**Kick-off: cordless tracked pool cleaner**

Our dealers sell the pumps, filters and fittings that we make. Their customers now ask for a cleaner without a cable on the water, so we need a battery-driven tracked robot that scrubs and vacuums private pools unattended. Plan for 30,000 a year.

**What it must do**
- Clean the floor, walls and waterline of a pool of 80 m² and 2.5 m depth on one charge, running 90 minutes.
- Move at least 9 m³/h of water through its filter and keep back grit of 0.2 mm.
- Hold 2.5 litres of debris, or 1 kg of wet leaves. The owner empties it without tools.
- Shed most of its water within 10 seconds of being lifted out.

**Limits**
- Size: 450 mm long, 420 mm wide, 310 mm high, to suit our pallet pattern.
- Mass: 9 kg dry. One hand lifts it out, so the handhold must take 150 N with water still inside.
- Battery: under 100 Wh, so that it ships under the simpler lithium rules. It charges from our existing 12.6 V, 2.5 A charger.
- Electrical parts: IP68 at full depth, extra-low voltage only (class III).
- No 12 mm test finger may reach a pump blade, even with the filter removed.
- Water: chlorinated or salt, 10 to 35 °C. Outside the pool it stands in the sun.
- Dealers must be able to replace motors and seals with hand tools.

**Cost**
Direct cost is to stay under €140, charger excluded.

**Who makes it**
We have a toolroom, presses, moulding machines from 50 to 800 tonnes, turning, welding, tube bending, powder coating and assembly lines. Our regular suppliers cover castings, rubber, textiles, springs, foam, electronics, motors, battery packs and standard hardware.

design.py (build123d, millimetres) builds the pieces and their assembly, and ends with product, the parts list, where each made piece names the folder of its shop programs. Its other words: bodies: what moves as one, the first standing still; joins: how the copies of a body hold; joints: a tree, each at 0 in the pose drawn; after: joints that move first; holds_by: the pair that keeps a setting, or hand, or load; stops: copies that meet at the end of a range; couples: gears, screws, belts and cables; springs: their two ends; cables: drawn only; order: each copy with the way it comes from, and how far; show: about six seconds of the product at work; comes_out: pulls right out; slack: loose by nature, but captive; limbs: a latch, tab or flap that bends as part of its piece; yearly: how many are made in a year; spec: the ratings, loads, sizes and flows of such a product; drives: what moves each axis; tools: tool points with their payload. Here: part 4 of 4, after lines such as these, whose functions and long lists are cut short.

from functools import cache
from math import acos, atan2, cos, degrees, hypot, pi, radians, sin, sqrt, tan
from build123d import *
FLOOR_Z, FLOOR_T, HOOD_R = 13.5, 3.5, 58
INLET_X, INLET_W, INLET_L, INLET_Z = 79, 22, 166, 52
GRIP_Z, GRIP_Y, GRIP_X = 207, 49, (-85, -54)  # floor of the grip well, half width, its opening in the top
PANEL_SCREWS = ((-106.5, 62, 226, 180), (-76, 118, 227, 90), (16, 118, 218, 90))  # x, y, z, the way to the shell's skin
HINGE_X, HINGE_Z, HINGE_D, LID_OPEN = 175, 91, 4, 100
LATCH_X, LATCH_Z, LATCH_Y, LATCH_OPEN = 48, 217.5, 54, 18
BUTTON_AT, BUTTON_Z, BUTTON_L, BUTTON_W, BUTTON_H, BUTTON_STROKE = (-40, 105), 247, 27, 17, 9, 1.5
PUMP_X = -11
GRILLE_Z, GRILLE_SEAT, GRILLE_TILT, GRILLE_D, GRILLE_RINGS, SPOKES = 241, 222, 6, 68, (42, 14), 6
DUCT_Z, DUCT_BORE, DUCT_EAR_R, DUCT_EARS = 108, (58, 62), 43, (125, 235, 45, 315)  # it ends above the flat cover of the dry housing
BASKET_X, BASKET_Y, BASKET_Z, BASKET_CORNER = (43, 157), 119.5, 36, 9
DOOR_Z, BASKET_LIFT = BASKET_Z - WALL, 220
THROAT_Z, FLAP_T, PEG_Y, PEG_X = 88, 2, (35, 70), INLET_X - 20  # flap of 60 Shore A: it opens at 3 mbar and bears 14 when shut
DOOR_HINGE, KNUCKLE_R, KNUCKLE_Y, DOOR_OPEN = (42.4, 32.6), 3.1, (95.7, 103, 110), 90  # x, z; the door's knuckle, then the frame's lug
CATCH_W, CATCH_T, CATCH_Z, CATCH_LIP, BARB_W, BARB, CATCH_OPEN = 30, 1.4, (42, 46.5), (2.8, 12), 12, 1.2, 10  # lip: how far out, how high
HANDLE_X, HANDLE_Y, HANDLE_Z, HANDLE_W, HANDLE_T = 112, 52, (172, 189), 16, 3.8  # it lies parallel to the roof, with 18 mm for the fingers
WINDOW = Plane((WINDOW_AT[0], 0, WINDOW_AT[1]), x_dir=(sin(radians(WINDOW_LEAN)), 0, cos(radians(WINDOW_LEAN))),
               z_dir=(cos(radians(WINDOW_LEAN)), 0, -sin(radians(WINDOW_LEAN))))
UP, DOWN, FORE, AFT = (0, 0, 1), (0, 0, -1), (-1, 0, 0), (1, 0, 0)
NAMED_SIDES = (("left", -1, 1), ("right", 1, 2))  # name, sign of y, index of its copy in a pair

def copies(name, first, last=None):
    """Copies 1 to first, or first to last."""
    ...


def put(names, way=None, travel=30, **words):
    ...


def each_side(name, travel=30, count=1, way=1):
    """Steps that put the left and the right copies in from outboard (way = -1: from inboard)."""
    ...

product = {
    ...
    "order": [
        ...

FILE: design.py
        {"group": "door", "steps": [put("Basket door-1"), put("Inlet flap-1", UP)]},
        {"group": "basket", "steps": [
            put("Basket frame-1"), put("Roof mesh-1", DOWN, 160), put("Front mesh-1", DOWN, 160), put("Rear mesh-1", DOWN, 160),
            put(copies("Side mesh", 2), DOWN, 160),
            put("Basket handle-1", UP), put(copies("Handle screw", 2), UP),
            put("@door", DOWN, 70, turn={"at": (DOOR_HINGE[0], 0, DOOR_HINGE[1]), "axis": (0, 1, 0), "angle": 20}),
            *each_side("Door pin")]},
        {"group": "lamp", "steps": [put("Window-1"), put("Lamp board-1", tuple(WINDOW.z_dir)), put("Cable tie-1", in_place="tied"),
                                    put("Lamp potting-1", in_place="poured")]},

        {"group": "panel", "steps": [
            put("Top panel-1"), put("Duct-1", DOWN), put(copies("Duct screw", 4), DOWN, 130), put("Grille-1", UP, 40),
            put("Charging socket-1", UP), put("Cap seal-1", UP), put("Socket nut-1", DOWN, 50), put("Button-1", DOWN, 50),
            put(["Start switch-1", "Switch plunger-1"], DOWN, 50), put(copies("Switch screw", 2), DOWN, 50)]},
        {"group": "top", "steps": [
            put("Shell-1"), put("@panel", UP, 150), put(copies("Panel screw", 2 * len(PANEL_SCREWS)), DOWN, 150), put("Grip well-1", DOWN, 170),
            put(copies("Well screw", 2), DOWN, 150),
            put("@lamp", path=[tuple(WINDOW.z_dir * 12), (0, 0, -130)]), put("Nose baffle-1", DOWN, 60),
            put("Lid-1", UP, 170), *each_side("Hinge pin"), *each_side("Stop pin"), put("Latch spring-1", UP, 45),
            put("Latch-1", UP, 45, turn={"at": (LATCH_X, 0, LATCH_Z), "axis": (0, -1, 0), "angle": LATCH_OPEN}),
            *(put(f"Latch pin-{n}", path=[(0, s * 17, 0), (0, 0, -140)]) for _, s, n in NAMED_SIDES)]},
        put("Chassis-1"), put(copies("Ballast", 2), UP, 160), put(copies("Ballast screw", 4), UP, 160),
        put(copies("Drain flap", 2), AFT), put(copies("Knob", 4), AFT), put(copies("Knob screw", 4), AFT), *each_side("Wall bush", count=2),
        put("Brush support-1", DOWN, 130), put(copies("Support screw", 2), UP, 50), put("@left brush", DOWN, 120), put("@right brush", DOWN, 120),
        put("Brush rod-1", (0, 1, 0), 330), *each_side("Brush gear", 60),
        *each_side("Track guide", 40), *each_side("Side cover screw", 40, 3), *each_side("Side cover"),
        put("@dry unit", UP, 170), put(copies("Floor screw", 4), DOWN), *each_side("Pinion", 70), *each_side("Pinion screw", 60),
        *each_side("Wheel", 50, 2), *each_side("Axle bush", 50, 2), *each_side("Axle screw", 40, 2), *each_side("Track", 50),
        put(copies("Float", 2), UP, 40), put("@basket", UP, 160),
        put(copies("Lead plug", 3), UP, 80), put("@top", UP, 150),  # the plugs hang on the leads of the top, which is held 120 mm up to screw them on
        put(copies("Front screw", 2), FORE, 50), *each_side("Rear screw", 70),
        *each_side("Wheel float", 40, 2), *each_side("Wheel face", 20, 2),
        put("Cap-1", UP),
    ],
    "show": [
        {"move": {"button": BUTTON_STROKE}, "seconds": 0.3}, {"move": {"button": 0}, "light": True, "seconds": 0.3},
        {"move": {"left front wheel": 290, "right front wheel": 290, "impeller": 3600, "inlet flap": 50}, "seconds": 2.5, "steady": True},  # straight ahead
        {"move": {"left front wheel": 110, "right front wheel": 470, "impeller": 5760}, "seconds": 1.6, "steady": True},  # a turn on the spot
        {"move": {"inlet flap": 0}, "seconds": 0.2},
        {"move": {"latch": LATCH_OPEN}, "seconds": 0.3}, {"move": {"lid": LID_OPEN}, "seconds": 0.9}, {"move": {"basket": BASKET_LIFT}, "seconds": 0.9},
        {"move": {"door catch": CATCH_OPEN}, "seconds": 0.2}, {"move": {"door": DOOR_OPEN}, "seconds": 0.5},  # the dirt drops out
    ],
    "spec": {
        "grams": 8000, "volts": 10.8, "watts": 65, "ip": 68, "run_hours": 1.5,
        "loads": [{"on": "Top panel-1", "newtons": 150, "way": UP, "at": (GRIP_X[0] - 16, 0, 246)}],  # lifted by its grip, full of water
        "flows": [  # from the inlet into the basket, and from behind its mesh to the grille
            {"of": "water", "bar": 0.02, "in": (INLET_X, 0, FLOOR_Z + 2), "out": (HANDLE_X + 20, 0, THROAT_Z), "open": {"inlet flap": 60}, "bore": 18},
            {"of": "water", "bar": 0.02, "in": (BASKET_X[0] - 8, 0, DUCT_Z), "out": (PUMP_X, 0, GRILLE_Z - 2), "bore": 8},
        ],
    },
}
